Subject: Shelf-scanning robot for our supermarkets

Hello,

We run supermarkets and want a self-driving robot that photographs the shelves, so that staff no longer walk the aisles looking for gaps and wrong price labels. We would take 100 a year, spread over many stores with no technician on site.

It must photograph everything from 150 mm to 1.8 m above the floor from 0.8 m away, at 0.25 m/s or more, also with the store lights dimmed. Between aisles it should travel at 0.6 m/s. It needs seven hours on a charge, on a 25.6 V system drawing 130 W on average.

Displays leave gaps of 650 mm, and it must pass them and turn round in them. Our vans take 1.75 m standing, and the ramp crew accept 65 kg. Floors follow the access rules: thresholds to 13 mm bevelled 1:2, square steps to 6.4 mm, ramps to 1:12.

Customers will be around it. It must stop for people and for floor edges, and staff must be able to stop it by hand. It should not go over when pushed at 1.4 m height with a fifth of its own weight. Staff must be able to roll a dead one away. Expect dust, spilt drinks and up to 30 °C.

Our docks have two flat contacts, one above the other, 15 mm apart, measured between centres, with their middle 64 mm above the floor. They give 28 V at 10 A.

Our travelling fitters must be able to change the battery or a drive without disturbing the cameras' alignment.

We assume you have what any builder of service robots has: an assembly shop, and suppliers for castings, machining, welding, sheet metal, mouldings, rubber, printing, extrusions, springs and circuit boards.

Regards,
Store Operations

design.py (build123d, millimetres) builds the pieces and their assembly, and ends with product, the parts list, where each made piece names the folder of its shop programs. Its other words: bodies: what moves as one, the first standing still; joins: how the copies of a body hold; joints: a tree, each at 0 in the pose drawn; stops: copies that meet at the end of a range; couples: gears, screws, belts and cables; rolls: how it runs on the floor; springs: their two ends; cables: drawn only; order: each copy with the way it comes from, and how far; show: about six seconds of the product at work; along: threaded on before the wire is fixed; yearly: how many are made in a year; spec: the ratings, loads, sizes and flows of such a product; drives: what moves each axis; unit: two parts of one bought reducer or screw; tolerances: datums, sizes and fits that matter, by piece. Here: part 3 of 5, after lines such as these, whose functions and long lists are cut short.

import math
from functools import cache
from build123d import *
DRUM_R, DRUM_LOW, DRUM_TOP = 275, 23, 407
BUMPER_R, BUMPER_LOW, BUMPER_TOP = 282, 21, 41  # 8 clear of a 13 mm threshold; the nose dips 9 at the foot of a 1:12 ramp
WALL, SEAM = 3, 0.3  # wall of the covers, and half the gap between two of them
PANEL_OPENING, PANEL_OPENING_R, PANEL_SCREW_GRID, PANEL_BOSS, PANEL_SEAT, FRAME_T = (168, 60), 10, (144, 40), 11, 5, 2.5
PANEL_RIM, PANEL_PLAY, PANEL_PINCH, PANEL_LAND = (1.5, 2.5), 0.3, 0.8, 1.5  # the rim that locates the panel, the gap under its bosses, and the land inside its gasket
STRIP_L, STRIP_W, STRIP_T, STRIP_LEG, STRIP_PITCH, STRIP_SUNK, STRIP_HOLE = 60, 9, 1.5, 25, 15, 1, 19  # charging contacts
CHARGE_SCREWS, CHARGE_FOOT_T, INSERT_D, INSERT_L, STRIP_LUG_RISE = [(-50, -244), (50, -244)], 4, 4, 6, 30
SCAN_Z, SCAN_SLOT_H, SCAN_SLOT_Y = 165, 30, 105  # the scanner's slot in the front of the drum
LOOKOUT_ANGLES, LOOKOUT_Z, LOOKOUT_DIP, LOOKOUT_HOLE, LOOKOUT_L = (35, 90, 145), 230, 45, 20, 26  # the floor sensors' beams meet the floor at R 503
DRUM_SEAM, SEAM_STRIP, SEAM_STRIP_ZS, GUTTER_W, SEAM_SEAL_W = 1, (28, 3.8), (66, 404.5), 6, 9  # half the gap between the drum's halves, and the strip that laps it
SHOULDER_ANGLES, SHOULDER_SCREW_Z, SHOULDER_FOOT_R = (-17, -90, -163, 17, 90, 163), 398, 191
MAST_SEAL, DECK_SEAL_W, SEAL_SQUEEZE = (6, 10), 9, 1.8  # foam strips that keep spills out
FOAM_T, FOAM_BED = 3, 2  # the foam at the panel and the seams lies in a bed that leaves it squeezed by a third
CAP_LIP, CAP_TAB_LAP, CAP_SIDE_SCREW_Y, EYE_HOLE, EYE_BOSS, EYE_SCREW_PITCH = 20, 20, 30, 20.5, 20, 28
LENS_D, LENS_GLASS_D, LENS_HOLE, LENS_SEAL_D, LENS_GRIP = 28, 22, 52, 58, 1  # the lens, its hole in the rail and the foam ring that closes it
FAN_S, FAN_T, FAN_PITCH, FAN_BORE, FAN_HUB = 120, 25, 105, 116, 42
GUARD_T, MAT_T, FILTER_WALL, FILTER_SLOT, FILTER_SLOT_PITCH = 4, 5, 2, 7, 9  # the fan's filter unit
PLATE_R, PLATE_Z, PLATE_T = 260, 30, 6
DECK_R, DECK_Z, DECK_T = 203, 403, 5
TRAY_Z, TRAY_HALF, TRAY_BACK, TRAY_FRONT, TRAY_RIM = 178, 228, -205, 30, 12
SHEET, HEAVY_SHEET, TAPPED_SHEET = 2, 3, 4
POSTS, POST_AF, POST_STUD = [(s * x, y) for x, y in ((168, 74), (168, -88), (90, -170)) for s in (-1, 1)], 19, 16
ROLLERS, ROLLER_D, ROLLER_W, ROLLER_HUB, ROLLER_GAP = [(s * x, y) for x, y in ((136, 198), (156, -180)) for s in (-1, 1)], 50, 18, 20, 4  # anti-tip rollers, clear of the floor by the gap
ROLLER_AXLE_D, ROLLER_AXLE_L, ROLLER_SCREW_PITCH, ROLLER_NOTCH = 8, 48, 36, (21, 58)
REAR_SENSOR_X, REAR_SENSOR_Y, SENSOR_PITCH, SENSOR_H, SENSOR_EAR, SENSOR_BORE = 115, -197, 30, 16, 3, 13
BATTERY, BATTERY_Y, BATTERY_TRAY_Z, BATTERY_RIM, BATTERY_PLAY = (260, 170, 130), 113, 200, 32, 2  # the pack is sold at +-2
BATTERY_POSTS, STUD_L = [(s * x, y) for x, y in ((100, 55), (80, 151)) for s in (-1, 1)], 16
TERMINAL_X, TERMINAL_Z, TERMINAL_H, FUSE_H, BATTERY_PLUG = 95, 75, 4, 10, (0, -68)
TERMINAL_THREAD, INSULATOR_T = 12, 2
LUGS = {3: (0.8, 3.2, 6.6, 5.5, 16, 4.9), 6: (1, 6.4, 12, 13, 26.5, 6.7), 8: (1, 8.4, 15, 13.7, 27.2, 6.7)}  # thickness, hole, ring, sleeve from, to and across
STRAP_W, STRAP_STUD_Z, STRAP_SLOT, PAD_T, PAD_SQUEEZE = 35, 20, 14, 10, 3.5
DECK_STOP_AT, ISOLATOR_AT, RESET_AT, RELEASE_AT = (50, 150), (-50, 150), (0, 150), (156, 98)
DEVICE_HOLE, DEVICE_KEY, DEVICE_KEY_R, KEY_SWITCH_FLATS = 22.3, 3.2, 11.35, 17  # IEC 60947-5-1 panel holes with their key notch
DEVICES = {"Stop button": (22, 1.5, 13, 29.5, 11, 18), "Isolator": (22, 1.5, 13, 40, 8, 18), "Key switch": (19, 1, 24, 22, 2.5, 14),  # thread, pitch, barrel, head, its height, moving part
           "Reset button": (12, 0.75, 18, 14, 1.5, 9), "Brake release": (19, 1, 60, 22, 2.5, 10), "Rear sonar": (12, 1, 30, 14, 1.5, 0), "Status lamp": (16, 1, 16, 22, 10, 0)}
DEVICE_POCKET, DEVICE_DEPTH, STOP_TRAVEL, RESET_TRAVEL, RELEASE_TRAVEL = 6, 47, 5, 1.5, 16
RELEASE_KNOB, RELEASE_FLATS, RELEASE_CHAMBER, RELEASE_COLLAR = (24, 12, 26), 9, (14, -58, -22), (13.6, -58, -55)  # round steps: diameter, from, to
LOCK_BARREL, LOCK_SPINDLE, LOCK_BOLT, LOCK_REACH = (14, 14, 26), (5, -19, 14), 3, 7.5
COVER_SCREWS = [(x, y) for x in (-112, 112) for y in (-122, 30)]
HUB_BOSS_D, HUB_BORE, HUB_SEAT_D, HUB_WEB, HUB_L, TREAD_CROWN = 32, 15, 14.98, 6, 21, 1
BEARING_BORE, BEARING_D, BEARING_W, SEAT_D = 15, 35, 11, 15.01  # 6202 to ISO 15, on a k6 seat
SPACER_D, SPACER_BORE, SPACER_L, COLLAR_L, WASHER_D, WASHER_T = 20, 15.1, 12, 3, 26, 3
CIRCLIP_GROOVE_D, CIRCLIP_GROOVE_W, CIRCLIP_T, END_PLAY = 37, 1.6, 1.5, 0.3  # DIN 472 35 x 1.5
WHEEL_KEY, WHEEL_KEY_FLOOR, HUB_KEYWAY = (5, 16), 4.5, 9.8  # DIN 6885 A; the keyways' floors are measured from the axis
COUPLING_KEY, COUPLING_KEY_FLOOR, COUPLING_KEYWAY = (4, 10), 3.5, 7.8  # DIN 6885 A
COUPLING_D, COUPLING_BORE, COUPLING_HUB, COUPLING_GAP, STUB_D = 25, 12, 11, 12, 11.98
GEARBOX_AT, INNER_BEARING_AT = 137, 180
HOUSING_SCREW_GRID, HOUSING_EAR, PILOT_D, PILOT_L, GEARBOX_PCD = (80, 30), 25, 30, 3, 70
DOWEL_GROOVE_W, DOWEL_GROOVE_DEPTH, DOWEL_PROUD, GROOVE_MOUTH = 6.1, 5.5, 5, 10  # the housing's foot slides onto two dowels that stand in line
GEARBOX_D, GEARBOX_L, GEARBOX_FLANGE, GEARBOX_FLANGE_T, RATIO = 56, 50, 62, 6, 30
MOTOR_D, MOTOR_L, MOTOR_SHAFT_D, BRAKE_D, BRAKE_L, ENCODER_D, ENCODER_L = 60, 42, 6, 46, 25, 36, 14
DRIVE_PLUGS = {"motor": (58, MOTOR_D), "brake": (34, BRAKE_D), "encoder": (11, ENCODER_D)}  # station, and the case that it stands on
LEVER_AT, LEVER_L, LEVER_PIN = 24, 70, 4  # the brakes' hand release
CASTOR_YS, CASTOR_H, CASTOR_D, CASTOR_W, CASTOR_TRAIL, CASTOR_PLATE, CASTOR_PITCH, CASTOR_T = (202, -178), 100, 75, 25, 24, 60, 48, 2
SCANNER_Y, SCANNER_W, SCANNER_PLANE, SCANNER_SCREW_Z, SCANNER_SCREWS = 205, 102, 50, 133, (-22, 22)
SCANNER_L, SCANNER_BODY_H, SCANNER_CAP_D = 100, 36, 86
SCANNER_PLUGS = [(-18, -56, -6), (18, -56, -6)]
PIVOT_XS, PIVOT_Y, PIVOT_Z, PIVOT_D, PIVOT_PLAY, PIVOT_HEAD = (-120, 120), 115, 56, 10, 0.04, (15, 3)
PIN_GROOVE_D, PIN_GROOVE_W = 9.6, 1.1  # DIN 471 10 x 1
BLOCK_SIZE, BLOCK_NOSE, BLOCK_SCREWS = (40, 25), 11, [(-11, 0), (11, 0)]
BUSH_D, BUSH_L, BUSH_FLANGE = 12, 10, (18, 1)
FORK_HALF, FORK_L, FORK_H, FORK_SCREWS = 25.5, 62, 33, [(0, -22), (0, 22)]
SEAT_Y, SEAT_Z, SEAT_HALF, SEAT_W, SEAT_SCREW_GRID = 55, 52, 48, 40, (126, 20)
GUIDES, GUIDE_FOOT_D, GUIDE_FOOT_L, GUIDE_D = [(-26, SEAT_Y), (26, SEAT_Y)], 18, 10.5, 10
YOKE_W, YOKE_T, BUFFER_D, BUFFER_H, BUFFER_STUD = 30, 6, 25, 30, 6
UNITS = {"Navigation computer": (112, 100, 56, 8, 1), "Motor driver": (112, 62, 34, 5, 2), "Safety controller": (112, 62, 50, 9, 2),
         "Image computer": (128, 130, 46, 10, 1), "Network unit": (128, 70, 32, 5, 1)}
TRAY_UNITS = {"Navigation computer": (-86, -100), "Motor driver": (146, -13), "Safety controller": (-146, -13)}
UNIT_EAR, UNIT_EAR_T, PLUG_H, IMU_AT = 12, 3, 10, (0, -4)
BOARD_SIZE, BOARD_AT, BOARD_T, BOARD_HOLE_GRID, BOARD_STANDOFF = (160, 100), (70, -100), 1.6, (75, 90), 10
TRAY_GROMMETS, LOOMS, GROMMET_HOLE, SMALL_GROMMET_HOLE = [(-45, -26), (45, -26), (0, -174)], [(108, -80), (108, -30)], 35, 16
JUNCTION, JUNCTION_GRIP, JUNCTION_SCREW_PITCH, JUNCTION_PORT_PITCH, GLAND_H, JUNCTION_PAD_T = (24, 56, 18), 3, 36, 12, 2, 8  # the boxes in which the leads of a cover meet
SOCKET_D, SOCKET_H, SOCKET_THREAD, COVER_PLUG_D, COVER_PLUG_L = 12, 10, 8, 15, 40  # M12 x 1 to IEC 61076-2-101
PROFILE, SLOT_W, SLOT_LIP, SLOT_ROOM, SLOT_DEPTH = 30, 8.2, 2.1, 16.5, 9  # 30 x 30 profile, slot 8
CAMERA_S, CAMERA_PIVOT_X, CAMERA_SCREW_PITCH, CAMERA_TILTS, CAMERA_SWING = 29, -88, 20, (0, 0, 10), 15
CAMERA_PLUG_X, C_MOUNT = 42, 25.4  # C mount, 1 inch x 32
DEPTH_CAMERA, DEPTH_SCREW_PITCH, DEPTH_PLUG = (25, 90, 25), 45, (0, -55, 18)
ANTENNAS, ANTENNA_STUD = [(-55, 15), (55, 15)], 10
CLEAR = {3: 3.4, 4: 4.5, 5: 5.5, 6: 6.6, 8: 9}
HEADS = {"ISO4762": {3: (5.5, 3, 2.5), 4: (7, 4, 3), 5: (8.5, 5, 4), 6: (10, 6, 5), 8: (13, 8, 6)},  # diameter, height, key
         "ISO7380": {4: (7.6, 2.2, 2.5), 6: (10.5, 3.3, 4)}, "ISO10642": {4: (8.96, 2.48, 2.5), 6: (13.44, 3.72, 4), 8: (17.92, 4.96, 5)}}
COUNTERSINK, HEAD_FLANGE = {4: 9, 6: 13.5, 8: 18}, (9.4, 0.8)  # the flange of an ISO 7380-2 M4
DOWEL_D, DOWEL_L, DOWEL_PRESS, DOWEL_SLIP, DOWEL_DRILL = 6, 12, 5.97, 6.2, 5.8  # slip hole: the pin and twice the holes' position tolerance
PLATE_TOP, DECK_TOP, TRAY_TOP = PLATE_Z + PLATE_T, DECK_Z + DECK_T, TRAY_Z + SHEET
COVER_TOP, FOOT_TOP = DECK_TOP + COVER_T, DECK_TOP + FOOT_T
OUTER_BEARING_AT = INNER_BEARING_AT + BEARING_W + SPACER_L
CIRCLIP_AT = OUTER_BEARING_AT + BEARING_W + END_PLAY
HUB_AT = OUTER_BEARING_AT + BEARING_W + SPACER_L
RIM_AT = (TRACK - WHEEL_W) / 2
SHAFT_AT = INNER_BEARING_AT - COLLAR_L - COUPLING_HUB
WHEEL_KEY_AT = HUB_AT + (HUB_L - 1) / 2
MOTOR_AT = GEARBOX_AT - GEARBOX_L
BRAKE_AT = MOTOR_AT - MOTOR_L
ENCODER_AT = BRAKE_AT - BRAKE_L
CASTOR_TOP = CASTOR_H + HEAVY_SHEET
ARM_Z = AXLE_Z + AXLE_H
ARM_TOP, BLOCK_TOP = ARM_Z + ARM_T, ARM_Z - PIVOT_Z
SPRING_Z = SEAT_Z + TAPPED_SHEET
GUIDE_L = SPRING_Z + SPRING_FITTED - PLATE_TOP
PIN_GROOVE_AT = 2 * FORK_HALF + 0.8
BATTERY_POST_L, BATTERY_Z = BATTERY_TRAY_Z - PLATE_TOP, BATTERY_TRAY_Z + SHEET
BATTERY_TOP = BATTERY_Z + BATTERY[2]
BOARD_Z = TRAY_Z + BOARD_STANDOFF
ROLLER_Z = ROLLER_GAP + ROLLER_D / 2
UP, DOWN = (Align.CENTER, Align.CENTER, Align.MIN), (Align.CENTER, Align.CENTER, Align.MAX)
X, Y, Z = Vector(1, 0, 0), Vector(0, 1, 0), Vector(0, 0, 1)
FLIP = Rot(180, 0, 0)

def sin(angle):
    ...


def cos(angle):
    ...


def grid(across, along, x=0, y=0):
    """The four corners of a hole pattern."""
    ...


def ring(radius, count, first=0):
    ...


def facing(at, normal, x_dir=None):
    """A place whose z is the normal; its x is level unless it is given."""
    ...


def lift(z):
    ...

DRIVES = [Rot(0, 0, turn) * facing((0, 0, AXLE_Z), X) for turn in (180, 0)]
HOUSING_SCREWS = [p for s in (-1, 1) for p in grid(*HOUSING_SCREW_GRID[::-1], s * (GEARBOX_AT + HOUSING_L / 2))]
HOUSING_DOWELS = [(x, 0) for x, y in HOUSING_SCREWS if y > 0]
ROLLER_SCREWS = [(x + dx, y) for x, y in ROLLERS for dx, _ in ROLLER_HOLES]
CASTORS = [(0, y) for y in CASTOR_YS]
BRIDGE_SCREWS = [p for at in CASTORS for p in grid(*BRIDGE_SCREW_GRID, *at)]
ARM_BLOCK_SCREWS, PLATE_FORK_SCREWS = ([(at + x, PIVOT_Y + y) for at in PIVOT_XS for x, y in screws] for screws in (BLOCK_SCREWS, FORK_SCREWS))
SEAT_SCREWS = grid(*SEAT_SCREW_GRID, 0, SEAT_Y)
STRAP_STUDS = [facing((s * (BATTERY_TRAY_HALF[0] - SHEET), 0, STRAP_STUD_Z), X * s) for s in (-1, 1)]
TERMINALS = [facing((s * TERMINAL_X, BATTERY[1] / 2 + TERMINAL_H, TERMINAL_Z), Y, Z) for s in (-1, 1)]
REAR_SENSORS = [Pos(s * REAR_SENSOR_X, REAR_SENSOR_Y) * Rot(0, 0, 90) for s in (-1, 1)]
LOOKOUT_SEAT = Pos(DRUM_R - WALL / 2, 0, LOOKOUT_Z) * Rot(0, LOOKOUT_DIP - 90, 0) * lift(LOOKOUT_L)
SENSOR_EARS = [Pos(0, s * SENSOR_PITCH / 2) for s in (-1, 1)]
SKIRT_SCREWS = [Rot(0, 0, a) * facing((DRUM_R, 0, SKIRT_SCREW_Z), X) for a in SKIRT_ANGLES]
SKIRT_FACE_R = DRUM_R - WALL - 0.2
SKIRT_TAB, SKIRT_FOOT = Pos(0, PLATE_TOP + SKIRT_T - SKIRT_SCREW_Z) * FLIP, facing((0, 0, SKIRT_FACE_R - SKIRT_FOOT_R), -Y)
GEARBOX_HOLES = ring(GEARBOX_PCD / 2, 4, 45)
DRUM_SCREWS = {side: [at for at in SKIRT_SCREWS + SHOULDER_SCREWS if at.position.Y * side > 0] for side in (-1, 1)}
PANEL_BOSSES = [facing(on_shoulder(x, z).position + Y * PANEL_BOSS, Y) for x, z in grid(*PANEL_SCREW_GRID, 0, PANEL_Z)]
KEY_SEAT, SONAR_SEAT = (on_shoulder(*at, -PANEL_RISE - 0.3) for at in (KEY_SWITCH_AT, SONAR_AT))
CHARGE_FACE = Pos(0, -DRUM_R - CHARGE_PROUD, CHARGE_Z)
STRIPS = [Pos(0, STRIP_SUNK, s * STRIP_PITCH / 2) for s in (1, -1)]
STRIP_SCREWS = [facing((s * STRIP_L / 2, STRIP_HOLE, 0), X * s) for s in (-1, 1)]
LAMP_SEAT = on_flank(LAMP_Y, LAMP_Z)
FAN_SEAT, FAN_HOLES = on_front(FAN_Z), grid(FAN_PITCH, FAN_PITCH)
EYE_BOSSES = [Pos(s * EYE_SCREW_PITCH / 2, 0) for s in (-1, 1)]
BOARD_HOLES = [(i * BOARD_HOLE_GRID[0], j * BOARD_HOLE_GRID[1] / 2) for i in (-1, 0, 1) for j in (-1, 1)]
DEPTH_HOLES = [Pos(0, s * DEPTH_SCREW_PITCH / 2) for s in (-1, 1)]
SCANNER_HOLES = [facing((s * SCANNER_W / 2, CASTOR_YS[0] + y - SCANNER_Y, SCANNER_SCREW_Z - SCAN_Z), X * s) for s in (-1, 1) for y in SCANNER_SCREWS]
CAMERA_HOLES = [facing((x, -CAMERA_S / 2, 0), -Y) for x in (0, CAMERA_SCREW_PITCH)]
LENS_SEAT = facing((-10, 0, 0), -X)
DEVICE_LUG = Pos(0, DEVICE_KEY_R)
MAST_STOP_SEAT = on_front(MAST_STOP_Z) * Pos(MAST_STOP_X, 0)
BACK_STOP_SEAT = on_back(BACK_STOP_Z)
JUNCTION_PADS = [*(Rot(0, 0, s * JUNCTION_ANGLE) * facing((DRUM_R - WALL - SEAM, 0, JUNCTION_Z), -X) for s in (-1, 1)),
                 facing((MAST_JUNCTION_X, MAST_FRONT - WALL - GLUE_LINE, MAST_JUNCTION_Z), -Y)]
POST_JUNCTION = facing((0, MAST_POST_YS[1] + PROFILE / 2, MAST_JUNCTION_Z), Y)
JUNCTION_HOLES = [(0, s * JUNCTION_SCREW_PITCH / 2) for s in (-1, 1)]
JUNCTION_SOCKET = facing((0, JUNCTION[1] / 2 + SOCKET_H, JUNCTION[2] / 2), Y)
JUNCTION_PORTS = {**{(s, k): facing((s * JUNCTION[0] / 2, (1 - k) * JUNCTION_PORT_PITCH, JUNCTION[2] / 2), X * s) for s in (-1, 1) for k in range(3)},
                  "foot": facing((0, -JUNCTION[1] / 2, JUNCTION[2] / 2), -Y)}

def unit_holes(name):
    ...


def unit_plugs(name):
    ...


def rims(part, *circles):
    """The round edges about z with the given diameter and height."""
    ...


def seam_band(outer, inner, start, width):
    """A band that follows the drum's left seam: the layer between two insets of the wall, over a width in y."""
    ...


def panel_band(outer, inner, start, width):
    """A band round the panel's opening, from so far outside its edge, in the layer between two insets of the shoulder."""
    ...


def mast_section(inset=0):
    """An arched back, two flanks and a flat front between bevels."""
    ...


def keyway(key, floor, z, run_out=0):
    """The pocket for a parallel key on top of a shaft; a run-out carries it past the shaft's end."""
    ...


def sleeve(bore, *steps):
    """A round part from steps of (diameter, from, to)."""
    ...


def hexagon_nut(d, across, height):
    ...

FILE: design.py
def make_strip_insert():
    return sleeve(3, (INSERT_D, -INSERT_L, 0))


def make_dowel():
    with BuildPart() as dowel:
        Cylinder(DOWEL_D / 2, DOWEL_L, align=UP)
        chamfer(dowel.edges().filter_by(GeomType.CIRCLE), 0.6)
    return dowel.part


def make_parallel_key(key):
    width, length = key
    with BuildPart() as part:
        with BuildSketch():
            SlotOverall(length, width)
        extrude(amount=width)
        chamfer(part.edges().filter_by(Plane.XY), 0.3)
    return part.part


def make_bore_circlip():
    r = CIRCLIP_GROOVE_D / 2
    with BuildPart() as clip:
        with BuildSketch():
            Circle(r)
            with Locations((0, -0.7)):
                Circle(r - 2.7, mode=Mode.SUBTRACT)
            with Locations((-5.9, -14.4), (5.9, -14.4)):
                Circle(2.4)
                Circle(1.25, mode=Mode.SUBTRACT)
            Rectangle(6.8, r + 1, align=(Align.CENTER, Align.MAX), mode=Mode.SUBTRACT)
        extrude(amount=CIRCLIP_T)
    return clip.part


def make_shaft_circlip():
    r = PIN_GROOVE_D / 2
    with BuildPart() as clip:
        with BuildSketch():
            with Locations((0, 0.4)):
                Circle(r + 1.4)
            with Locations((-2.8, -5.8), (2.8, -5.8)):
                Circle(1.5)
                Circle(0.75, mode=Mode.SUBTRACT)
            Circle(r, mode=Mode.SUBTRACT)
            Rectangle(2.4, 2 * r, align=(Align.CENTER, Align.MAX), mode=Mode.SUBTRACT)
        extrude(amount=1)
    return clip.part


def make_pivot_bush():
    return sleeve(PIVOT_D, (BUSH_D, BUSH_FLANGE[1] - BUSH_L, 0), (BUSH_FLANGE[0], 0, BUSH_FLANGE[1]))


def make_bump_stop():
    with BuildPart() as buffer:
        add(sleeve(0, (BUFFER_D, 0, BUFFER_H), (6, -BUFFER_STUD, 0)))
        fillet(rims(buffer, (BUFFER_D, BUFFER_H)), 1)
    return buffer.part


def make_mast_seal():
    """It is stuck on the deck cover, and the mast's shells close on it."""
    outer, inner = (mast_section(WALL - SEAL_SQUEEZE + less) for less in (0, MAST_SEAL[0]))
    with BuildPart() as seal:
        extrude(outer - inner, amount=MAST_SEAL[1])
    return seal.part


def make_deck_seal():
    """It is stuck round the deck's edge, and the drum's rim closes on it."""
    return sleeve(2 * DECK_R, (2 * (DECK_R + DECK_SEAL_W), 0, DECK_T))


def make_seam_seal():
    return seam_band(WALL + FOAM_BED - FOAM_T, WALL + FOAM_BED, -GUTTER_W / 2 - SEAM_SEAL_W, SEAM_SEAL_W)


def make_panel_gasket():
    return panel_band(-FOAM_BED, FOAM_T - FOAM_BED, PANEL_LAND, FOAM_T)


def make_grommet(hole, panel):
    """Its tapered lip is pushed through the hole."""
    rim, lip, bore = (hole + 7, hole + 4, hole - 7) if hole > 20 else (hole + 3, hole + 2, hole - 4)
    with BuildPart() as grommet:
        add(sleeve(0, (rim, 0, 2), (hole, -panel, 0)))
        with Locations(lift(-panel)):
            Cone(hole / 2, lip / 2, 2, align=DOWN)
        Hole(bore / 2)
        fillet(rims(grommet, (rim, 2)), 1)
    return grommet.part


def make_slot_nut(d=5):
    """Its sprung ball presses on the groove's floor, so it stays where it is put; the groove runs along x."""
    with BuildPart() as nut:
        with BuildSketch(Plane.YZ.offset(-6)):
            Polygon((-6.75, 0), (-6.75, -3.5), (-5, -5.2), (5, -5.2), (6.75, -3.5), (6.75, 0), align=None)
            Rectangle(7.8, 1.6, align=(Align.CENTER, Align.MIN))
        extrude(amount=16)
        with Locations((7, 0, SLOT_LIP - SLOT_DEPTH + 2)):
            Sphere(2)
        Hole(d / 2)
    return nut.part


# ---- Bought: the drive train

def make_inner_ring():
    return sleeve(BEARING_BORE, (21.4, 0, BEARING_W))


def make_outer_ring():
    with BuildPart() as outer:
        add(sleeve(21.8, (BEARING_D, 0, BEARING_W)))
        chamfer(rims(outer, (BEARING_D, 0), (BEARING_D, BEARING_W)), 0.6)
    return outer.part


def coupling_jaws(angles, low, high, spread=22):
    with BuildPart() as jaws:
        with BuildSketch(Plane.XY.offset(low)):
            for a in angles:
                Polygon((0, 0), *[(COUPLING_D * cos(a + s * spread), COUPLING_D * sin(a + s * spread)) for s in (-1, 1)], align=None)
            Circle(COUPLING_D / 2, mode=Mode.INTERSECT)
            Circle(COUPLING_BORE / 2 + 0.5, mode=Mode.SUBTRACT)
        extrude(amount=high - low)
    return jaws.part


def make_coupling_hub():
    with BuildPart() as hub:
        add(sleeve(COUPLING_BORE, (COUPLING_D, -COUPLING_HUB, 0)))
        add(coupling_jaws((45, 225), 0, COUPLING_GAP - 1))
        Box(COUPLING_KEY[0], COUPLING_KEYWAY, COUPLING_HUB, align=(Align.CENTER, Align.MIN, Align.MAX), mode=Mode.SUBTRACT)
        with Locations(facing((0, COUPLING_D / 2, -COUPLING_HUB / 2), Y)):
            Hole(3 / 2, 6)
    return hub.part


def make_coupling_spider():
    with BuildPart() as spider:
        add(sleeve(6, (COUPLING_D - 0.5, 0.5, COUPLING_GAP - 0.5)))
        add(coupling_jaws(range(45, 360, 90), 0, COUPLING_GAP), mode=Mode.SUBTRACT)
    return spider.part


def make_set_screw():
    with BuildPart() as part:
        Cylinder(3 / 2, 5, align=DOWN)
        with BuildSketch():
            RegularPolygon(0.75, 6, major_radius=False)
        extrude(amount=-2, mode=Mode.SUBTRACT)
    return part.part


def make_gearbox_case():
    """Its flange face is z = 0."""
    with BuildPart() as case:
        with BuildSketch():
            RectangleRounded(GEARBOX_FLANGE, GEARBOX_FLANGE, 5)
            with Locations(*GEARBOX_HOLES):
                Circle(CLEAR[5] / 2, mode=Mode.SUBTRACT)
        extrude(amount=-GEARBOX_FLANGE_T)
        add(sleeve(0, (GEARBOX_D, -GEARBOX_L, 0), (PILOT_D - 0.04, 0, PILOT_L)))
        add(sleeve(0, (42, 3 - GEARBOX_L, -14), (17.1, -14, PILOT_L), (12, -GEARBOX_L, -14)), mode=Mode.SUBTRACT)
    return case.part


def make_gearbox_output():
    """Shaft and carrier, with the two rows of planets drawn as plain rolls"""
    tip = SHAFT_AT - COUPLING_GAP - GEARBOX_AT
    with BuildPart() as output:
        add(sleeve(0, (STUB_D, 0, tip), (17, -15, tip - COUPLING_HUB), (38, -19, -14.2), (38, -34, -31)))
        with Locations(*ring(12.5, 3, 90)):
            add(sleeve(0, (16.4, -30, -20), (16.4, -45, -35), (5, -46, -19)))
        add(keyway(COUPLING_KEY, COUPLING_KEY_FLOOR, tip - COUPLING_KEY[1] / 2, 4), mode=Mode.SUBTRACT)
    return output.part


def side_plug(diameter, z):
    """A keyed plug on top of a round case."""
    with BuildPart() as plug:
        with Locations((0, diameter / 2 + 3, z)):
            Box(12, PLUG_H, 9)
    return plug.part


def make_motor_stator():
    with BuildPart() as stator:
        Cylinder(MOTOR_D / 2, MOTOR_L, align=DOWN)
        chamfer(stator.edges().filter_by(GeomType.CIRCLE), 1)
        add(sleeve(0, (MOTOR_SHAFT_D + 0.1, -MOTOR_L, 0), (31, 5 - MOTOR_L, -5), (50, -10, -5), (50, 5 - MOTOR_L, 10 - MOTOR_L)), mode=Mode.SUBTRACT)
        add(side_plug(MOTOR_D, DRIVE_PLUGS["motor"][0] - MOTOR_AT))
    return stator.part


def make_motor_rotor():
    """Magnet ring, shaft and sun pinion; the shaft runs on through brake and encoder."""
    return sleeve(0, (MOTOR_SHAFT_D, 4 - MOTOR_L - BRAKE_L - ENCODER_L, 5), (8, 5, 15), (30, 10 - MOTOR_L, -10), (9, 5.1 - MOTOR_L, -5.1))


def make_brake_body():
    with BuildPart() as body:
        add(sleeve(11.5, (BRAKE_D, -BRAKE_L, -6.6), (BRAKE_D - 1, -6.6, -4.2)))
        with Locations(*ring(20, 3, 30)):
            Cylinder(2.5, 5, align=DOWN)
        add(side_plug(BRAKE_D, DRIVE_PLUGS["brake"][0] - BRAKE_AT))
        with Locations(*[facing((s * BRAKE_D / 2, 0, LEVER_AT - BRAKE_AT), X * s) for s in (-1, 1)]):
            Hole(LEVER_PIN / 2 + 0.05, 4)
    return body.part


def make_brake_lever():
    """The hand release: a stirrup that tilts on two pins and draws the armature off the disc."""
    inner = BRAKE_D / 2 + 1
    with BuildPart() as lever:
        add(sleeve(2 * inner, (2 * inner + 5, -3, 3)))
        split(bisect_by=Plane((0, -4, 0), z_dir=Y))
        with Locations((0, inner + 1)):
            Box(10, LEVER_L + 4 - inner, 3, align=(Align.CENTER, Align.MIN, Align.CENTER))
        with Locations(*[facing((s * (inner + 1), 0, 0), X * s) for s in (-1, 1)]):
            Cylinder(LEVER_PIN / 2, 5.8, align=DOWN)
        with Locations((0, LEVER_L)):
            Hole(1.25)
    return lever.part


def make_brake_disc():
    return sleeve(MOTOR_SHAFT_D, (33, -4.1, -0.1), (10.5, -8, -0.1))


def make_encoder_housing():
    with BuildPart() as housing:
        Cylinder(ENCODER_D / 2, ENCODER_L, align=DOWN)
        Cylinder(ENCODER_D / 2 - 4, ENCODER_L - 2, align=DOWN, mode=Mode.SUBTRACT)
        add(side_plug(ENCODER_D, DRIVE_PLUGS["encoder"][0] - ENCODER_AT))
    return housing.part


def make_encoder_disc():
    return sleeve(MOTOR_SHAFT_D, (26, -6, -5), (10, -9, -2))


# ---- Bought: castors; the plate's top is z = 0 and the wheel trails at -x

CASTOR_AXLE = facing((-CASTOR_TRAIL, 0, CASTOR_D / 2 - CASTOR_H), Y)


def make_castor_plate():
    with BuildPart() as plate:
        with BuildSketch():
            RectangleRounded(CASTOR_PLATE, CASTOR_PLATE, 5)
            with GridLocations(CASTOR_PITCH, CASTOR_PITCH, 2, 2):
                Circle(3.1, mode=Mode.SUBTRACT)
        extrude(amount=-CASTOR_T)
        add(sleeve(0, (36, -5.8, -CASTOR_T), (8, -12.2, -CASTOR_T), (11.6, -14, -12.2)))  # upper race and king pin
    return plate.part


def make_castor_fork():
    crown, inside = -10, CASTOR_W + 5
    with BuildPart() as fork:
        with BuildSketch(Plane.XZ) as side:
            Polygon((-CASTOR_TRAIL - 10, CASTOR_D / 2 - CASTOR_H - 16), (20, -18), (20, crown), (-20, crown), align=None)
            fillet(side.vertices().sort_by(Axis.Y)[0], 5)
            with Locations((-CASTOR_TRAIL, CASTOR_D / 2 - CASTOR_H)):
                Circle(8)
        extrude(amount=inside / 2 + CASTOR_T, both=True)
        with Locations(lift(crown - CASTOR_T)):
            Box(2 * CASTOR_D, inside, CASTOR_H, align=DOWN, mode=Mode.SUBTRACT)
        add(sleeve(0, (40, crown, crown + 4)))  # lower race
        Hole(4.1)
        with Locations(CASTOR_AXLE):
            Cylinder(3, inside + 14)
            with Locations(lift(inside / 2 + CASTOR_T), FLIP * lift(inside / 2 + CASTOR_T)):
                add(hexagon_nut(5, 10, 4))
    return fork.part


def make_castor_wheel():
    with BuildPart() as wheel:
        Cylinder(CASTOR_D / 2, CASTOR_W)
        fillet(wheel.edges().filter_by(GeomType.CIRCLE), 3)
        with Locations(lift(CASTOR_W / 2), lift(-CASTOR_W / 2)):
            Cylinder(CASTOR_D / 3, 16, mode=Mode.SUBTRACT)
        Cylinder(7.4, CASTOR_W + 4.6)
        Hole(3.1)
    return wheel.part


def make_roller():
    with BuildPart() as roller:
        Cylinder(ROLLER_D / 2, ROLLER_W)
        fillet(roller.edges().filter_by(GeomType.CIRCLE), 3)
        Cylinder(ROLLER_AXLE_D, ROLLER_HUB)
        Hole(ROLLER_AXLE_D / 2 + 0.1)
    return roller.part


# ---- Bought: supply, control and sensors

def make_battery():
    with BuildPart() as battery:
        Box(*BATTERY, align=UP)
        fillet(battery.edges(), 5)
        with Locations(*TERMINALS):
            Cylinder(9, TERMINAL_H, align=DOWN)
            Hole(6 / 2, TERMINAL_THREAD)
        with Locations((*BATTERY_PLUG, BATTERY[2])):
            Cylinder(6, PLUG_H, align=UP)  # the gauge's M12 plug
    return battery.part


def make_main_fuse():
    with BuildPart() as fuse:
        Box(21, 21, FUSE_H, align=UP)
        fillet(fuse.edges().filter_by(Axis.Z), 3)
        Hole(LUGS[8][1] / 2)
    return fuse.part


def make_fuse_insulator():
    """It keeps the screw off the lug, so that all the current passes through the fuse."""
    return sleeve(6.2, (14, 0, INSULATOR_T), (8, -4, 0))


def make_lug(stud):
    """A crimp ring terminal that points along x; ring and sleeve are one solid"""
    t, hole, ring_d, start, end, sleeve_d = LUGS[stud]
    with BuildPart() as lug:
        with BuildSketch():
            Circle(ring_d / 2)
            Rectangle(start + 2, sleeve_d - 1, align=(Align.MIN, Align.CENTER))
        extrude(amount=t)
        Hole(hole / 2)
        with Locations(facing((end, 0, sleeve_d / 2 + 0.1), X)):
            Cylinder(sleeve_d / 2, end - start, align=DOWN)
    return lug.part


def make_terminal_boot():
    """A rubber cap whose socket is pushed on the head of a terminal's screw; its neck covers the lug's sleeve."""
    *_, end, sleeve_d = LUGS[6]
    with BuildPart() as boot:
        add(sleeve(0, (31, -3.5, 12.5)))
        fillet(rims(boot, (31, 12.5)), 3)
        with Locations(facing((end, 0, sleeve_d / 2 + 0.1), X)):
            Cylinder(sleeve_d / 2 + 1.5, end / 2, align=DOWN)
            Hole(sleeve_d / 2 + 0.2, end)
        add(sleeve(0, (28, -3.5, 10.5)), mode=Mode.SUBTRACT)
        add(sleeve(HEADS["ISO4762"][6][0] - 0.6, (13, 3.5, 11)))
    return boot.part


def make_unit(name):
    """A finned case with two mounting ears; its keyed plugs stand on top."""
    length, width, height, across, _ = UNITS[name]
    with BuildPart() as unit:
        Box(length, width, height, align=UP)
        fillet(unit.edges().filter_by(Axis.Z), 3)
        with Locations(lift(UNIT_EAR_T + 3)), GridLocations(10, width, int(length / 10) - 1, 2):
            Box(5, 10, height, align=UP, mode=Mode.SUBTRACT)
        with BuildSketch():
            RectangleRounded(length + 2 * UNIT_EAR, width - 8, 3)
            with Locations(*unit_holes(name)):
                Circle(3, mode=Mode.SUBTRACT)
        extrude(amount=UNIT_EAR_T)
        with Locations(*[(x, y, height) for x, y in unit_plugs(name)]):
            Box(min(14, (length - 8) / across - 3), 12, PLUG_H, align=UP)
    return unit.part


def eared_sensor():
    with BuildPart() as sensor:
        with BuildSketch():
            RectangleRounded(20, SENSOR_PITCH + 8, 3)
            with Locations(*SENSOR_EARS):
                Circle(CLEAR[3] / 2, mode=Mode.SUBTRACT)
        extrude(amount=SENSOR_EAR)
        Box(20, 22, SENSOR_H, align=UP)
        Cylinder(4.5, SENSOR_H + PLUG_H, align=UP)  # M8 plug
    return sensor.part


def make_inertial_sensor():
    return eared_sensor()


def make_floor_sensor():
    with BuildPart() as sensor:
        add(eared_sensor())
        Cylinder(5.5, PLATE_T - 1, align=DOWN)  # optics
    return sensor.part


def make_laser_scanner():
    """The origin lies in the scan plane."""
    with BuildPart() as scanner:
        with BuildSketch(Plane.XY.offset(-SCANNER_PLANE)):
            RectangleRounded(SCANNER_W, SCANNER_L, 14)
        extrude(amount=SCANNER_BODY_H)
        with Locations(lift(-14)):
            Cone(34, 42, 34, align=UP)  # optics hood
        add(sleeve(0, (SCANNER_CAP_D, 20, 30)))
        with Locations((0, -56, -SCANNER_PLANE)):
            Box(60, 14, 30, align=UP)
        with Locations(*[(x, y, z) for x, y, z in SCANNER_PLUGS]):
            Cylinder(6, 2 * PLUG_H, align=DOWN)
        with Locations(*SCANNER_HOLES):
            Hole(5 / 2, 10)
    return scanner.part


def make_bumper():
    """Half of the switching edge. Its foot is pushed over the rim of a drum half and stays there; the drum's screws are reached through holes above the contact chamber."""
    inner = DRUM_R - WALL
    with BuildPart() as bumper:
        with BuildSketch(Plane.XZ) as section:
            Polygon((inner - 2, BUMPER_LOW), (BUMPER_R, BUMPER_LOW), (BUMPER_R, BUMPER_TOP), (DRUM_R, BUMPER_TOP), (DRUM_R, DRUM_LOW),
                    (inner, DRUM_LOW), (inner + 0.3, DRUM_LOW + 4.5), (inner - 2, DRUM_LOW + 4.5), align=None)
            fillet(section.vertices().group_by(Axis.X)[-1], 5)
            with Locations(((DRUM_R + BUMPER_R) / 2, DRUM_LOW + 2)):
                Circle(1.5, mode=Mode.SUBTRACT)  # contact chamber
        revolve(axis=Axis.Z, revolution_arc=180)
        split(bisect_by=Plane((0, SEAM, 0), z_dir=Y))
        with Locations(*[at * lift(-WALL / 2) for at in SKIRT_SCREWS if at.position.Y > 0]):
            Cylinder(HEAD_FLANGE[0] / 2 + 0.3, 4 * WALL, align=UP, mode=Mode.SUBTRACT)
    return bumper.part


def make_junction_box():
    """Its keyed socket points along y; the leads come in through glands in its sides and foot."""
    with BuildPart() as box:
        with BuildSketch():
            RectangleRounded(*JUNCTION[:2], 3)
        extrude(amount=JUNCTION[2])
        with Locations(*[(x, y, JUNCTION[2]) for x, y in JUNCTION_HOLES]):
            CounterBoreHole(CLEAR[3] / 2, 4.5, JUNCTION[2] - JUNCTION_GRIP)
        with Locations(JUNCTION_SOCKET):
            Cylinder(SOCKET_D / 2, SOCKET_H, align=DOWN)
        with Locations(*JUNCTION_PORTS.values()):
            Cylinder(4, GLAND_H, align=UP)
    return box.part


def make_cover_plug():
    """Coupling nut and moulded grip; z = 0 is the end of the socket."""
    with BuildPart() as plug:
        add(sleeve(0, (COVER_PLUG_D, -SOCKET_THREAD, 6), (SOCKET_D, 6, 22), (8, 22, COVER_PLUG_L - SOCKET_THREAD)))
        Cylinder(SOCKET_D / 2, SOCKET_THREAD, align=DOWN, mode=Mode.SUBTRACT)
    return plug.part


def fan_flange():
    with BuildSketch() as flat:
        RectangleRounded(FAN_S, FAN_S, 3.5)
        Circle(FAN_BORE / 2, mode=Mode.SUBTRACT)
        with GridLocations(FAN_PITCH, FAN_PITCH, 2, 2):
            Circle(4.3 / 2, mode=Mode.SUBTRACT)
    return flat.sketch


def make_fan_frame():
    """The inlet is z = 0; the struts and the motor lie at the outlet."""
    with BuildPart() as frame:
        extrude(fan_flange(), amount=FAN_T)
        with Locations(lift(FAN_T)):
            Cylinder(FAN_HUB / 2, 3, align=DOWN)
            Cylinder(1.5, FAN_T - 4, align=DOWN)
            with PolarLocations(0, 2, angular_range=180):
                Box(FAN_BORE + 1, 4, 3, align=DOWN)
    return frame.part


def make_fan_impeller():
    with BuildPart() as impeller:
        with Locations(lift(FAN_T / 2 - 1.5)), PolarLocations((FAN_HUB + FAN_BORE) / 4 - 2, 7):
            Box((FAN_BORE - FAN_HUB) / 2 + 2, 26, 1.5, rotation=(40, 0, 0))
        Cylinder(FAN_BORE / 2 - 1, FAN_T, align=UP, mode=Mode.INTERSECT)
        add(sleeve(0, (FAN_HUB, 0.5, FAN_T - 3.2)))
        Hole(1.55)
    return impeller.part


def filter_slots():
    with BuildSketch() as slots:
        with GridLocations(0, FILTER_SLOT_PITCH, 1, FAN_BORE // FILTER_SLOT_PITCH):
            Rectangle(FAN_S, FILTER_SLOT)
        Circle(FAN_BORE / 2, mode=Mode.INTERSECT)
        Rectangle(FILTER_WALL, FAN_S, mode=Mode.SUBTRACT)
    return slots.sketch


def make_filter_guard():
    """The finger guard, which stays on the mast when the mat is changed."""
    with BuildPart() as guard:
        with BuildSketch():
            RectangleRounded(FAN_S, FAN_S, 3.5)
            add(filter_slots(), mode=Mode.SUBTRACT)
        extrude(amount=GUARD_T)
        with Locations(*[(x, y, GUARD_T) for x, y in FAN_HOLES]):
            CounterSinkHole(CLEAR[4] / 2, COUNTERSINK[4] / 2, counter_sink_angle=90)
    return guard.part


def make_filter_mat():
    with BuildPart() as mat:
        with BuildSketch():
            RectangleRounded(FAN_S, FAN_S, 3.5)
        extrude(amount=MAT_T)
    return mat.part


def make_filter_cover():
    """It clips over the guard and comes off by hand; its catches are left undrawn"""
    with BuildPart() as cover:
        with BuildSketch():
            RectangleRounded(FAN_S + 2 * FILTER_WALL, FAN_S + 2 * FILTER_WALL, 3.5 + FILTER_WALL)
        extrude(amount=GUARD_T + MAT_T + FILTER_WALL)
        fillet(cover.edges().group_by(Axis.Z)[-1], FILTER_WALL)
        with BuildSketch():
            RectangleRounded(FAN_S, FAN_S, 3.5)
        extrude(amount=GUARD_T + MAT_T, mode=Mode.SUBTRACT)
        extrude(filter_slots(), amount=FAN_T, mode=Mode.SUBTRACT)
    return cover.part

def make_shelf_camera():
    """The origin lies on the optical axis, beside the front screw; it looks along -x."""
    with BuildPart() as camera:
        with Locations((11, 0, 0)):
            Box(42, CAMERA_S, CAMERA_S)
        chamfer(camera.edges().filter_by(Axis.X), 2)
        with Locations((CAMERA_PLUG_X, 0, 0)):
            Box(2 * PLUG_H, 8, 16, align=(Align.MAX, Align.CENTER, Align.CENTER))
        with Locations(LENS_SEAT):
            Hole(C_MOUNT / 2, 6)
        with Locations(*CAMERA_HOLES):
            Hole(3 / 2, 5)
    return camera.part


def make_lens():
    with BuildPart() as lens:
        add(sleeve(0, (C_MOUNT, -4, 0), (LENS_D, 0, 40), (30, 8, 15), (30, 20, 27), (32, 33, 42)))
        with Locations(lift(42)):
            Cone(LENS_GLASS_D / 2 - 1, 14, 3, align=DOWN, mode=Mode.SUBTRACT)
        Hole(LENS_GLASS_D / 2 - 1)
        add(make_lens_glass(), mode=Mode.SUBTRACT)
    return lens.part


def make_lens_glass():
    """The elements lie between two retaining rings, and are drawn as one"""
    return sleeve(0, (LENS_GLASS_D, -2, 37))


def make_depth_camera():
    width, length, depth = DEPTH_CAMERA
    with BuildPart() as camera:
        with BuildSketch():
            SlotOverall(length, width, rotation=90)
        extrude(amount=depth)
        with Locations(*[(0, y, depth) for y in (-32, -18, 4, 32)]):
            Hole(5, 1)
        with Locations(*DEPTH_HOLES):
            Hole(3 / 2, 5)
        with Locations(DEPTH_PLUG):
            Box(12, 2 * PLUG_H, 7, align=(Align.CENTER, Align.MIN, Align.CENTER))
    return camera.part


def make_ceiling_camera():
    with BuildPart() as camera:
        Box(EYE_SCREW_PITCH + 10, 24, FRAME_T, align=DOWN)
        add(sleeve(0, (14, 0, EYE_BOSS - 3), (9, -PLUG_H, 0)))  # M12 lens and plug
        with Locations(*EYE_BOSSES):
            Hole(CLEAR[3] / 2)
    return camera.part


def make_antenna():
    with BuildPart() as antenna:
        add(sleeve(0, (ANTENNA_STUD, -12, 0), (20, 0, 10), (12, 10, 80)))
        fillet(rims(antenna, (12, 80)), 4)
    return antenna.part


def make_speaker():
    with BuildPart() as speaker:
        with BuildSketch(Plane.XZ):
            Polygon((0, -16), (11, -16), (11, -9), (25, -2), (25, 0), (21, 0), (7, -5), (0, -4), align=None)
        revolve(axis=Axis.Z)
    return speaker.part


# ---- Bought: panel devices; the panel's front is z = 0

def device_body(name, pocket=DEVICE_POCKET):
    thread, _, length, head_d, head_h, pocket_d = DEVICES[name]
    with BuildPart() as body:
        add(sleeve(0, (thread, -length, 0), (head_d, 0, head_h)))
        chamfer(rims(body, (head_d, head_h)), 0.8)
        if pocket_d:
            with Locations(lift(head_h)):
                Hole(pocket_d / 2 + 0.1, pocket)
    return body.part


def keyed_body(name):
    """A 22 mm device that is worked by turning; its lug lies in the panel's notch."""
    with BuildPart() as body:
        add(device_body(name))
        with Locations(DEVICE_LUG):
            Cylinder(DEVICE_KEY / 2 - 0.15, WALL - 0.5, align=DOWN)
    return body.part


def flatted_body(name, pocket=DEVICE_POCKET):
    """A 19 mm device that is worked by a key; its two flats lie in the panel's hole."""
    d, _, length, *_ = DEVICES[name]
    with BuildPart() as body:
        add(device_body(name, pocket))
        with GridLocations(KEY_SWITCH_FLATS + d, 0, 2, 1):
            Box(d, d, length, align=DOWN, mode=Mode.SUBTRACT)
    return body.part


def bolt_sweep():
    """The room in which the lock's bolt makes its quarter turn, from x to y."""
    side = LOCK_BOLT / 2 + 0.1
    with BuildPart() as room:
        with BuildSketch(Plane.XY.offset(LOCK_SPINDLE[1] - 0.1)):
            Circle(LOCK_REACH + 0.2)
            with Locations((-side, -side)):
                Rectangle(2 * LOCK_REACH, 2 * LOCK_REACH, align=Align.MIN, mode=Mode.INTERSECT)
        extrude(amount=2 * side)
    return room.part


def make_brake_release():
    """The bolt holds the knob down until the key has turned it under the upright slot."""
    *_, collar_h, stem_d = DEVICES["Brake release"]
    with BuildPart() as body:
        add(flatted_body("Brake release", collar_h - RELEASE_CHAMBER[1]))
        with GridLocations(RELEASE_FLATS + 2.2, 0, 2, 1):
            Box(2, stem_d, collar_h, align=UP)
        add(sleeve(0, RELEASE_CHAMBER), mode=Mode.SUBTRACT)
        add(bolt_sweep(), mode=Mode.SUBTRACT)
        Box(LOCK_BOLT + 0.2, LOCK_REACH + 0.2, RELEASE_TRAVEL, align=(Align.CENTER, Align.MIN, Align.MAX), mode=Mode.SUBTRACT)
        Hole(1)
    return body.part


def make_release_knob():
    stem_d = DEVICES["Brake release"][-1]
    with BuildPart() as knob:
        with BuildSketch(Plane.XY.offset(RELEASE_COLLAR[2])):
            Circle(stem_d / 2)
            Rectangle(RELEASE_FLATS, 2 * stem_d, mode=Mode.INTERSECT)
        extrude(amount=RELEASE_KNOB[1] - RELEASE_COLLAR[2])
        add(sleeve(0, RELEASE_COLLAR, RELEASE_KNOB))
        fillet(rims(knob, *((RELEASE_KNOB[0], z) for z in RELEASE_KNOB[1:])), 3)
        add(sleeve(0, *((d + 0.2, low, high) for d, low, high in (LOCK_BARREL, LOCK_SPINDLE))), mode=Mode.SUBTRACT)
        add(bolt_sweep(), mode=Mode.SUBTRACT)
    return knob.part


def make_release_lock():
    with BuildPart() as lock:
        add(sleeve(0, LOCK_BARREL, LOCK_SPINDLE))
        with Locations(lift(LOCK_SPINDLE[1])):
            Box(LOCK_REACH, LOCK_BOLT, LOCK_BOLT, align=(Align.MIN, Align.CENTER, Align.MIN))
        with Locations(lift(LOCK_BARREL[2])):
            Box(2, 8, 8, mode=Mode.SUBTRACT)
    return lock.part


def make_release_spring():
    return sleeve(11, (13, 0, RELEASE_CHAMBER[2] - RELEASE_COLLAR[2]))


def device_nut(name):
    thread = DEVICES[name][0]
    return hexagon_nut(thread, thread + 3, 3 if thread < 20 else 6)


def contact_block(name, size):
    with BuildPart() as block:
        with Locations(lift(-DEVICES[name][2])):
            Box(29, 29, 6, align=DOWN)
            Box(*size, DEVICE_DEPTH - DEVICES[name][2], align=DOWN)
        with Locations(lift(-DEVICE_DEPTH)), GridLocations(size[0] / 2, size[1] - 10, 2, 2):
            Hole(3, 2)  # terminal screws
    return block.part


def make_stop_head():
    *_, collar_h, stem_d = DEVICES["Stop button"]
    with BuildPart() as head:
        add(sleeve(0, (stem_d, collar_h - DEVICE_POCKET + STOP_TRAVEL, 20), (40, 20, 39)))
        fillet(rims(head, (40, 39)), 9.5)
    return head.part


def make_isolator_knob():
    *_, collar_h, stem_d = DEVICES["Isolator"]
    with BuildPart() as knob:
        add(sleeve(0, (stem_d, collar_h - DEVICE_POCKET, collar_h + 1), (34, collar_h + 1, collar_h + 5)))
        with BuildSketch(Plane.XY.offset(collar_h + 5)):
            SlotOverall(34, 10)
        extrude(amount=14)
    return knob.part


def make_key_barrel():
    *_, collar_h, barrel_d = DEVICES["Key switch"]
    with BuildPart() as barrel:
        add(sleeve(0, (barrel_d, collar_h - DEVICE_POCKET, collar_h + 0.5)))
        with Locations(lift(collar_h)):
            Box(2, 8, 8, mode=Mode.SUBTRACT)
    return barrel.part


def make_reset_plunger():
    *_, collar_h, plunger_d = DEVICES["Reset button"]
    return sleeve(0, (plunger_d, collar_h - DEVICE_POCKET + RESET_TRAVEL, collar_h + 0.3))


def make_status_lamp():
    thread, _, length, head_d, head_h, _ = DEVICES["Status lamp"]
    with BuildPart() as lamp:
        add(sleeve(0, (thread, -length, 0), (head_d, 0, head_h)))
        fillet(rims(lamp, (head_d, head_h)), head_h - 2)
    return lamp.part


# ---- Where the copies stand

def each(outer, *inner):
    return [a * b for a in outer for b in inner]


def level(points, z, turn=Location()):
    return [Pos(x, y, z) * turn for x, y in points]


def slot_nuts(screws, grip):
    """The nuts under screws that clamp so much metal to a profile; the groove runs along each place's x."""
    return each(screws, lift(-grip - SLOT_LIP))


def key_seat(floor, z):
    return facing((0, floor, z), Y, Z)


HERE, QUARTER = Location(), Rot(0, 0, 90)
AT = {name: [HERE] for name in ("Rear drum", "Front drum", "Control panel", "Panel gasket", "Panel frame", "Rear mast shell", "Front mast shell", "Cap", "Camera rail")}

# Chassis
AT["Bottom plate"], AT["Electronics tray"], AT["Deck"], AT["Deck cover"] = ([lift(z)] for z in (PLATE_Z, TRAY_Z, DECK_Z, DECK_TOP))
AT["Lower post"], AT["Upper post"] = level(POSTS, PLATE_TOP), level(POSTS, TRAY_TOP)
AT["Post screw"], AT["Deck screw"], AT["Cover screw"] = level(POSTS, PLATE_Z, FLIP), level(POSTS, DECK_TOP), level(COVER_SCREWS, COVER_TOP)
AT["Deck seal"], AT["Mast seal"] = [lift(DECK_Z)], [lift(COVER_TOP)]
AT["Deck grommet"], AT["Tray grommet"] = level(LOOMS, DECK_TOP), level(TRAY_GROMMETS, TRAY_TOP)

# Drives, the left one first
for name, station in (("Gearbox case", GEARBOX_AT), ("Gearbox output", GEARBOX_AT), ("Motor rotor", MOTOR_AT), ("Brake disc", BRAKE_AT), ("Encoder disc", ENCODER_AT),
                      ("Gearbox coupling hub", SHAFT_AT - COUPLING_GAP), ("Coupling spider", SHAFT_AT - COUPLING_GAP), ("Wheel shaft", SHAFT_AT), ("Bearing circlip", CIRCLIP_AT),
                      ("Wheel hub", RIM_AT), ("Tread", RIM_AT), ("Wheel washer", HUB_AT + HUB_L), ("Wheel screw, thread lock", HUB_AT + HUB_L + WASHER_T)):
    AT[name] = each(DRIVES, lift(station))
for name, station in (("Motor stator", MOTOR_AT), ("Brake body", BRAKE_AT), ("Brake lever", LEVER_AT), ("Encoder housing", ENCODER_AT)):  # plugs and levers point to the rear
    AT[name] = [at * lift(station) * Rot(0, 0, turn) for at, turn in zip(DRIVES, (-90, 90))]
AT["Drive housing"] = each(DRIVES, lift(GEARBOX_AT) * Rot(0, 0, 180))
AT["Bearing inner ring"] = AT["Bearing outer ring"] = each(DRIVES, lift(INNER_BEARING_AT), lift(OUTER_BEARING_AT))
AT["Bearing spacer"] = each(AT["Bearing inner ring"], lift(BEARING_W))
AT["Shaft coupling hub"] = each(DRIVES, lift(SHAFT_AT) * Rot(0, 180, 0))
AT["Coupling key"] = each(DRIVES, *(key_seat(COUPLING_KEY_FLOOR, z) for z in (SHAFT_AT - COUPLING_GAP - COUPLING_KEY[1] / 2, SHAFT_AT + COUPLING_KEY[1] / 2)))
AT["Coupling set screw"] = each(DRIVES, *(key_seat(COUPLING_D / 2, z) for z in (SHAFT_AT - COUPLING_GAP - COUPLING_HUB / 2, SHAFT_AT + COUPLING_HUB / 2)))
AT["Wheel key"] = each(DRIVES, key_seat(WHEEL_KEY_FLOOR, WHEEL_KEY_AT))
AT["Gearbox screw"] = each(DRIVES, *level(GEARBOX_HOLES, GEARBOX_AT - GEARBOX_FLANGE_T, FLIP))
AT["Housing screw"], AT["Housing dowel"] = level(HOUSING_SCREWS, ARM_Z - HOUSING_EAR, FLIP), level(HOUSING_DOWELS, ARM_Z + DOWEL_L - DOWEL_PROUD, FLIP)

# Swing arm
AT["Swing arm"], AT["Bump stop"] = [lift(ARM_Z)], [Pos(0, SEAT_Y, PLATE_TOP + GUIDE_L) * FLIP]
AT["Pivot block"], AT["Pivot fork"] = ([Pos(x, PIVOT_Y, z) for x in PIVOT_XS] for z in (PIVOT_Z, PLATE_TOP))
AT["Pivot block screw"], AT["Fork screw"] = level(ARM_BLOCK_SCREWS, ARM_TOP), level(PLATE_FORK_SCREWS, PLATE_Z, FLIP)
AT["Pivot bush"] = each(AT["Pivot block"], *(facing((s * BLOCK_SIZE[0] / 2, 0, 0), X * s) for s in (-1, 1)))
AT["Pivot pin"] = [at * facing((-s * FORK_HALF, 0, 0), X * s) for at, s in zip(AT["Pivot block"], (-1, 1))]
AT["Pivot circlip"] = each(AT["Pivot pin"], lift(PIN_GROOVE_AT))
AT["Spring seat"], AT["Seat screw"] = [Pos(0, SEAT_Y, SEAT_Z)], level(SEAT_SCREWS, ARM_TOP)
AT["Spring guide"], AT["Arm spring"], AT["Guide screw"] = level(GUIDES, PLATE_TOP), level(GUIDES, SPRING_Z), level(GUIDES, PLATE_Z, FLIP)
AT["Spring yoke"], AT["Yoke screw"] = [Pos(0, SEAT_Y, PLATE_TOP + GUIDE_L)], level(GUIDES, PLATE_TOP + GUIDE_L + YOKE_T)

# Castors, the front one first
AT["Castor plate"] = AT["Castor fork"] = level(CASTORS, CASTOR_H, QUARTER)
AT["Castor wheel"] = each(AT["Castor plate"], CASTOR_AXLE)
AT["Castor nut"] = level([p for at in CASTORS for p in grid(CASTOR_PITCH, CASTOR_PITCH, *at)], CASTOR_H - CASTOR_T, FLIP)
AT["Castor screw"] = [p for at, z in zip(CASTORS, (CASTOR_TOP + SHEET, CASTOR_TOP)) for p in level(grid(CASTOR_PITCH, CASTOR_PITCH, *at), z)]
AT["Castor bridge"], AT["Bridge screw"] = level(CASTORS, PLATE_TOP), level(BRIDGE_SCREWS, PLATE_TOP + HEAVY_SHEET)
AT["Scanner bracket"] = level(CASTORS[:1], CASTOR_TOP)
AT["Anti-tip roller"], AT["Roller axle"], AT["Roller axle screw"] = level(ROLLERS, ROLLER_Z, Rot(0, 90, 0)), level(ROLLERS, ROLLER_Z), level(ROLLER_SCREWS, PLATE_TOP)

# Supply, control and sensors in the base
AT["Battery tray"], AT["Battery"], AT["Battery strap"], AT["Battery pad"] = ([Pos(0, BATTERY_Y, z)] for z in (BATTERY_TRAY_Z, BATTERY_Z, BATTERY_TRAY_Z + STRAP_STUD_Z, BATTERY_TOP))
AT["Battery post"], AT["Battery post screw"], AT["Battery post stud"] = level(BATTERY_POSTS, PLATE_TOP), level(BATTERY_POSTS, PLATE_Z, FLIP), level(BATTERY_POSTS, BATTERY_Z, FLIP)
AT["Strap stud"] = each(AT["Battery tray"], *STRAP_STUDS)
AT["Strap nut"] = each(AT["Strap stud"], lift(2 * SHEET))
AT["Main fuse"], AT["Minus lug"] = (each(AT["Battery"], terminal) for terminal in TERMINALS)
AT["Plus lug"] = each(AT["Main fuse"], lift(FUSE_H))
AT["Terminal boot"] = AT["Plus lug"] + AT["Minus lug"]
AT["Fuse insulator"], AT["Terminal screw"] = each(AT["Plus lug"], lift(LUGS[8][0])), each(AT["Minus lug"], lift(LUGS[6][0]))
AT["Fuse screw"] = each(AT["Fuse insulator"], lift(INSULATOR_T))
AT["Laser scanner"] = [Pos(0, SCANNER_Y, SCAN_Z)]
AT["Scanner screw"] = each(each(AT["Laser scanner"], *SCANNER_HOLES), lift(SHEET))
AT["Sensor holder"] = [Rot(0, 0, a) for a in LOOKOUT_ANGLES]
AT["Floor sensor"], AT["Rear floor sensor"], AT["Inertial sensor"] = each(AT["Sensor holder"], LOOKOUT_SEAT), each(REAR_SENSORS, lift(PLATE_TOP)), level([IMU_AT], TRAY_TOP)
for name in ("Floor sensor", "Rear floor sensor", "Inertial sensor"):
    AT[name + " screw"] = each(each(AT[name], *SENSOR_EARS), lift(SENSOR_EAR))
AT["Inertial sensor nut"] = each(each(AT["Inertial sensor"], *SENSOR_EARS), lift(-SHEET) * FLIP)
AT.update({name: level([at], TRAY_TOP) for name, at in TRAY_UNITS.items()})
AT["Tray unit screw"] = [p for name in TRAY_UNITS for p in each(AT[name], *level(unit_holes(name), UNIT_EAR_T))]
AT["Tray unit nut"] = each(AT["Tray unit screw"], lift(-UNIT_EAR_T - SHEET) * FLIP)
AT["Power board"] = level([BOARD_AT], BOARD_Z)
AT["Board standoff"], AT["Board screw"] = (each(AT["Power board"], *level(BOARD_HOLES, z)) for z in (-BOARD_STANDOFF, BOARD_T))
AT["Charging block"], AT["Charging strip"] = [CHARGE_FACE], each([CHARGE_FACE], *STRIPS)
AT["Strip insert"], AT["Charging block screw"] = each(each(AT["Charging strip"], *STRIP_SCREWS), lift(-STRIP_T)), level(CHARGE_SCREWS, PLATE_TOP + CHARGE_FOOT_T)
AT["Strip screw"] = [strip * seat for strip, seat in zip(AT["Charging strip"], STRIP_SCREWS)]
AT["Strip lug"] = [strip * seat * Rot(0, 0, turn) for strip, seat, turn in zip(AT["Charging strip"], STRIP_SCREWS[::-1], (STRIP_LUG_RISE, 180 - STRIP_LUG_RISE))]
AT["Strip lug screw"] = each(AT["Strip lug"], lift(LUGS[3][0]))

# Drum
AT["Skirt bracket"] = each(SKIRT_SCREWS, lift(SKIRT_FACE_R - DRUM_R) * SKIRT_TAB.inverse())
AT["Shoulder bracket"] = [Rot(0, 0, a) * Pos(SHOULDER_FOOT_R, 0, DECK_Z) for a in SHOULDER_ANGLES]
AT["Skirt bracket screw"], AT["Shoulder bracket screw"] = each(AT["Skirt bracket"], SKIRT_FOOT), each(AT["Shoulder bracket"], lift(DECK_T))
AT["Drum screw"], AT["Bumper"], AT["Panel screw"] = DRUM_SCREWS[-1] + DRUM_SCREWS[1], [Rot(0, 0, 180), HERE], each(PANEL_BOSSES, lift(FRAME_T))
AT["Left slot liner"] = AT["Right slot liner"] = [lift(SCAN_Z)]
AT["Seam strip"] = AT["Seam seal"] = AT["Bumper"]

# The covers' plugs
AT["Junction pad"], AT["Junction box"] = JUNCTION_PADS, [*each(JUNCTION_PADS, lift(JUNCTION_PAD_T)), POST_JUNCTION]
AT["Cover plug"], AT["Junction box screw"] = each(AT["Junction box"], JUNCTION_SOCKET), each(AT["Junction box"][:-1], *level(JUNCTION_HOLES, JUNCTION_GRIP))
AT["Post junction screw"] = each([POST_JUNCTION], *level(JUNCTION_HOLES, JUNCTION_GRIP, QUARTER))
AT["Post junction nut"] = slot_nuts(AT["Post junction screw"], JUNCTION_GRIP)

# Panel devices
AT["Stop button"] = AT["Stop button head"] = AT["Stop button contacts"] = [*level([DECK_STOP_AT], COVER_TOP), MAST_STOP_SEAT, BACK_STOP_SEAT]
AT["Isolator"] = AT["Isolator knob"] = AT["Isolator contacts"] = level([ISOLATOR_AT], COVER_TOP)
AT["Key switch"] = AT["Key switch barrel"] = [KEY_SEAT]
AT["Reset button"] = AT["Reset button plunger"] = level([RESET_AT], COVER_TOP)
AT["Brake release"] = AT["Brake release knob"] = AT["Brake release lock"] = level([RELEASE_AT], COVER_TOP)
AT["Brake release spring"] = each(AT["Brake release"], lift(RELEASE_COLLAR[2]))
AT["Rear sonar"], AT["Status lamp"] = [SONAR_SEAT], [LAMP_SEAT]
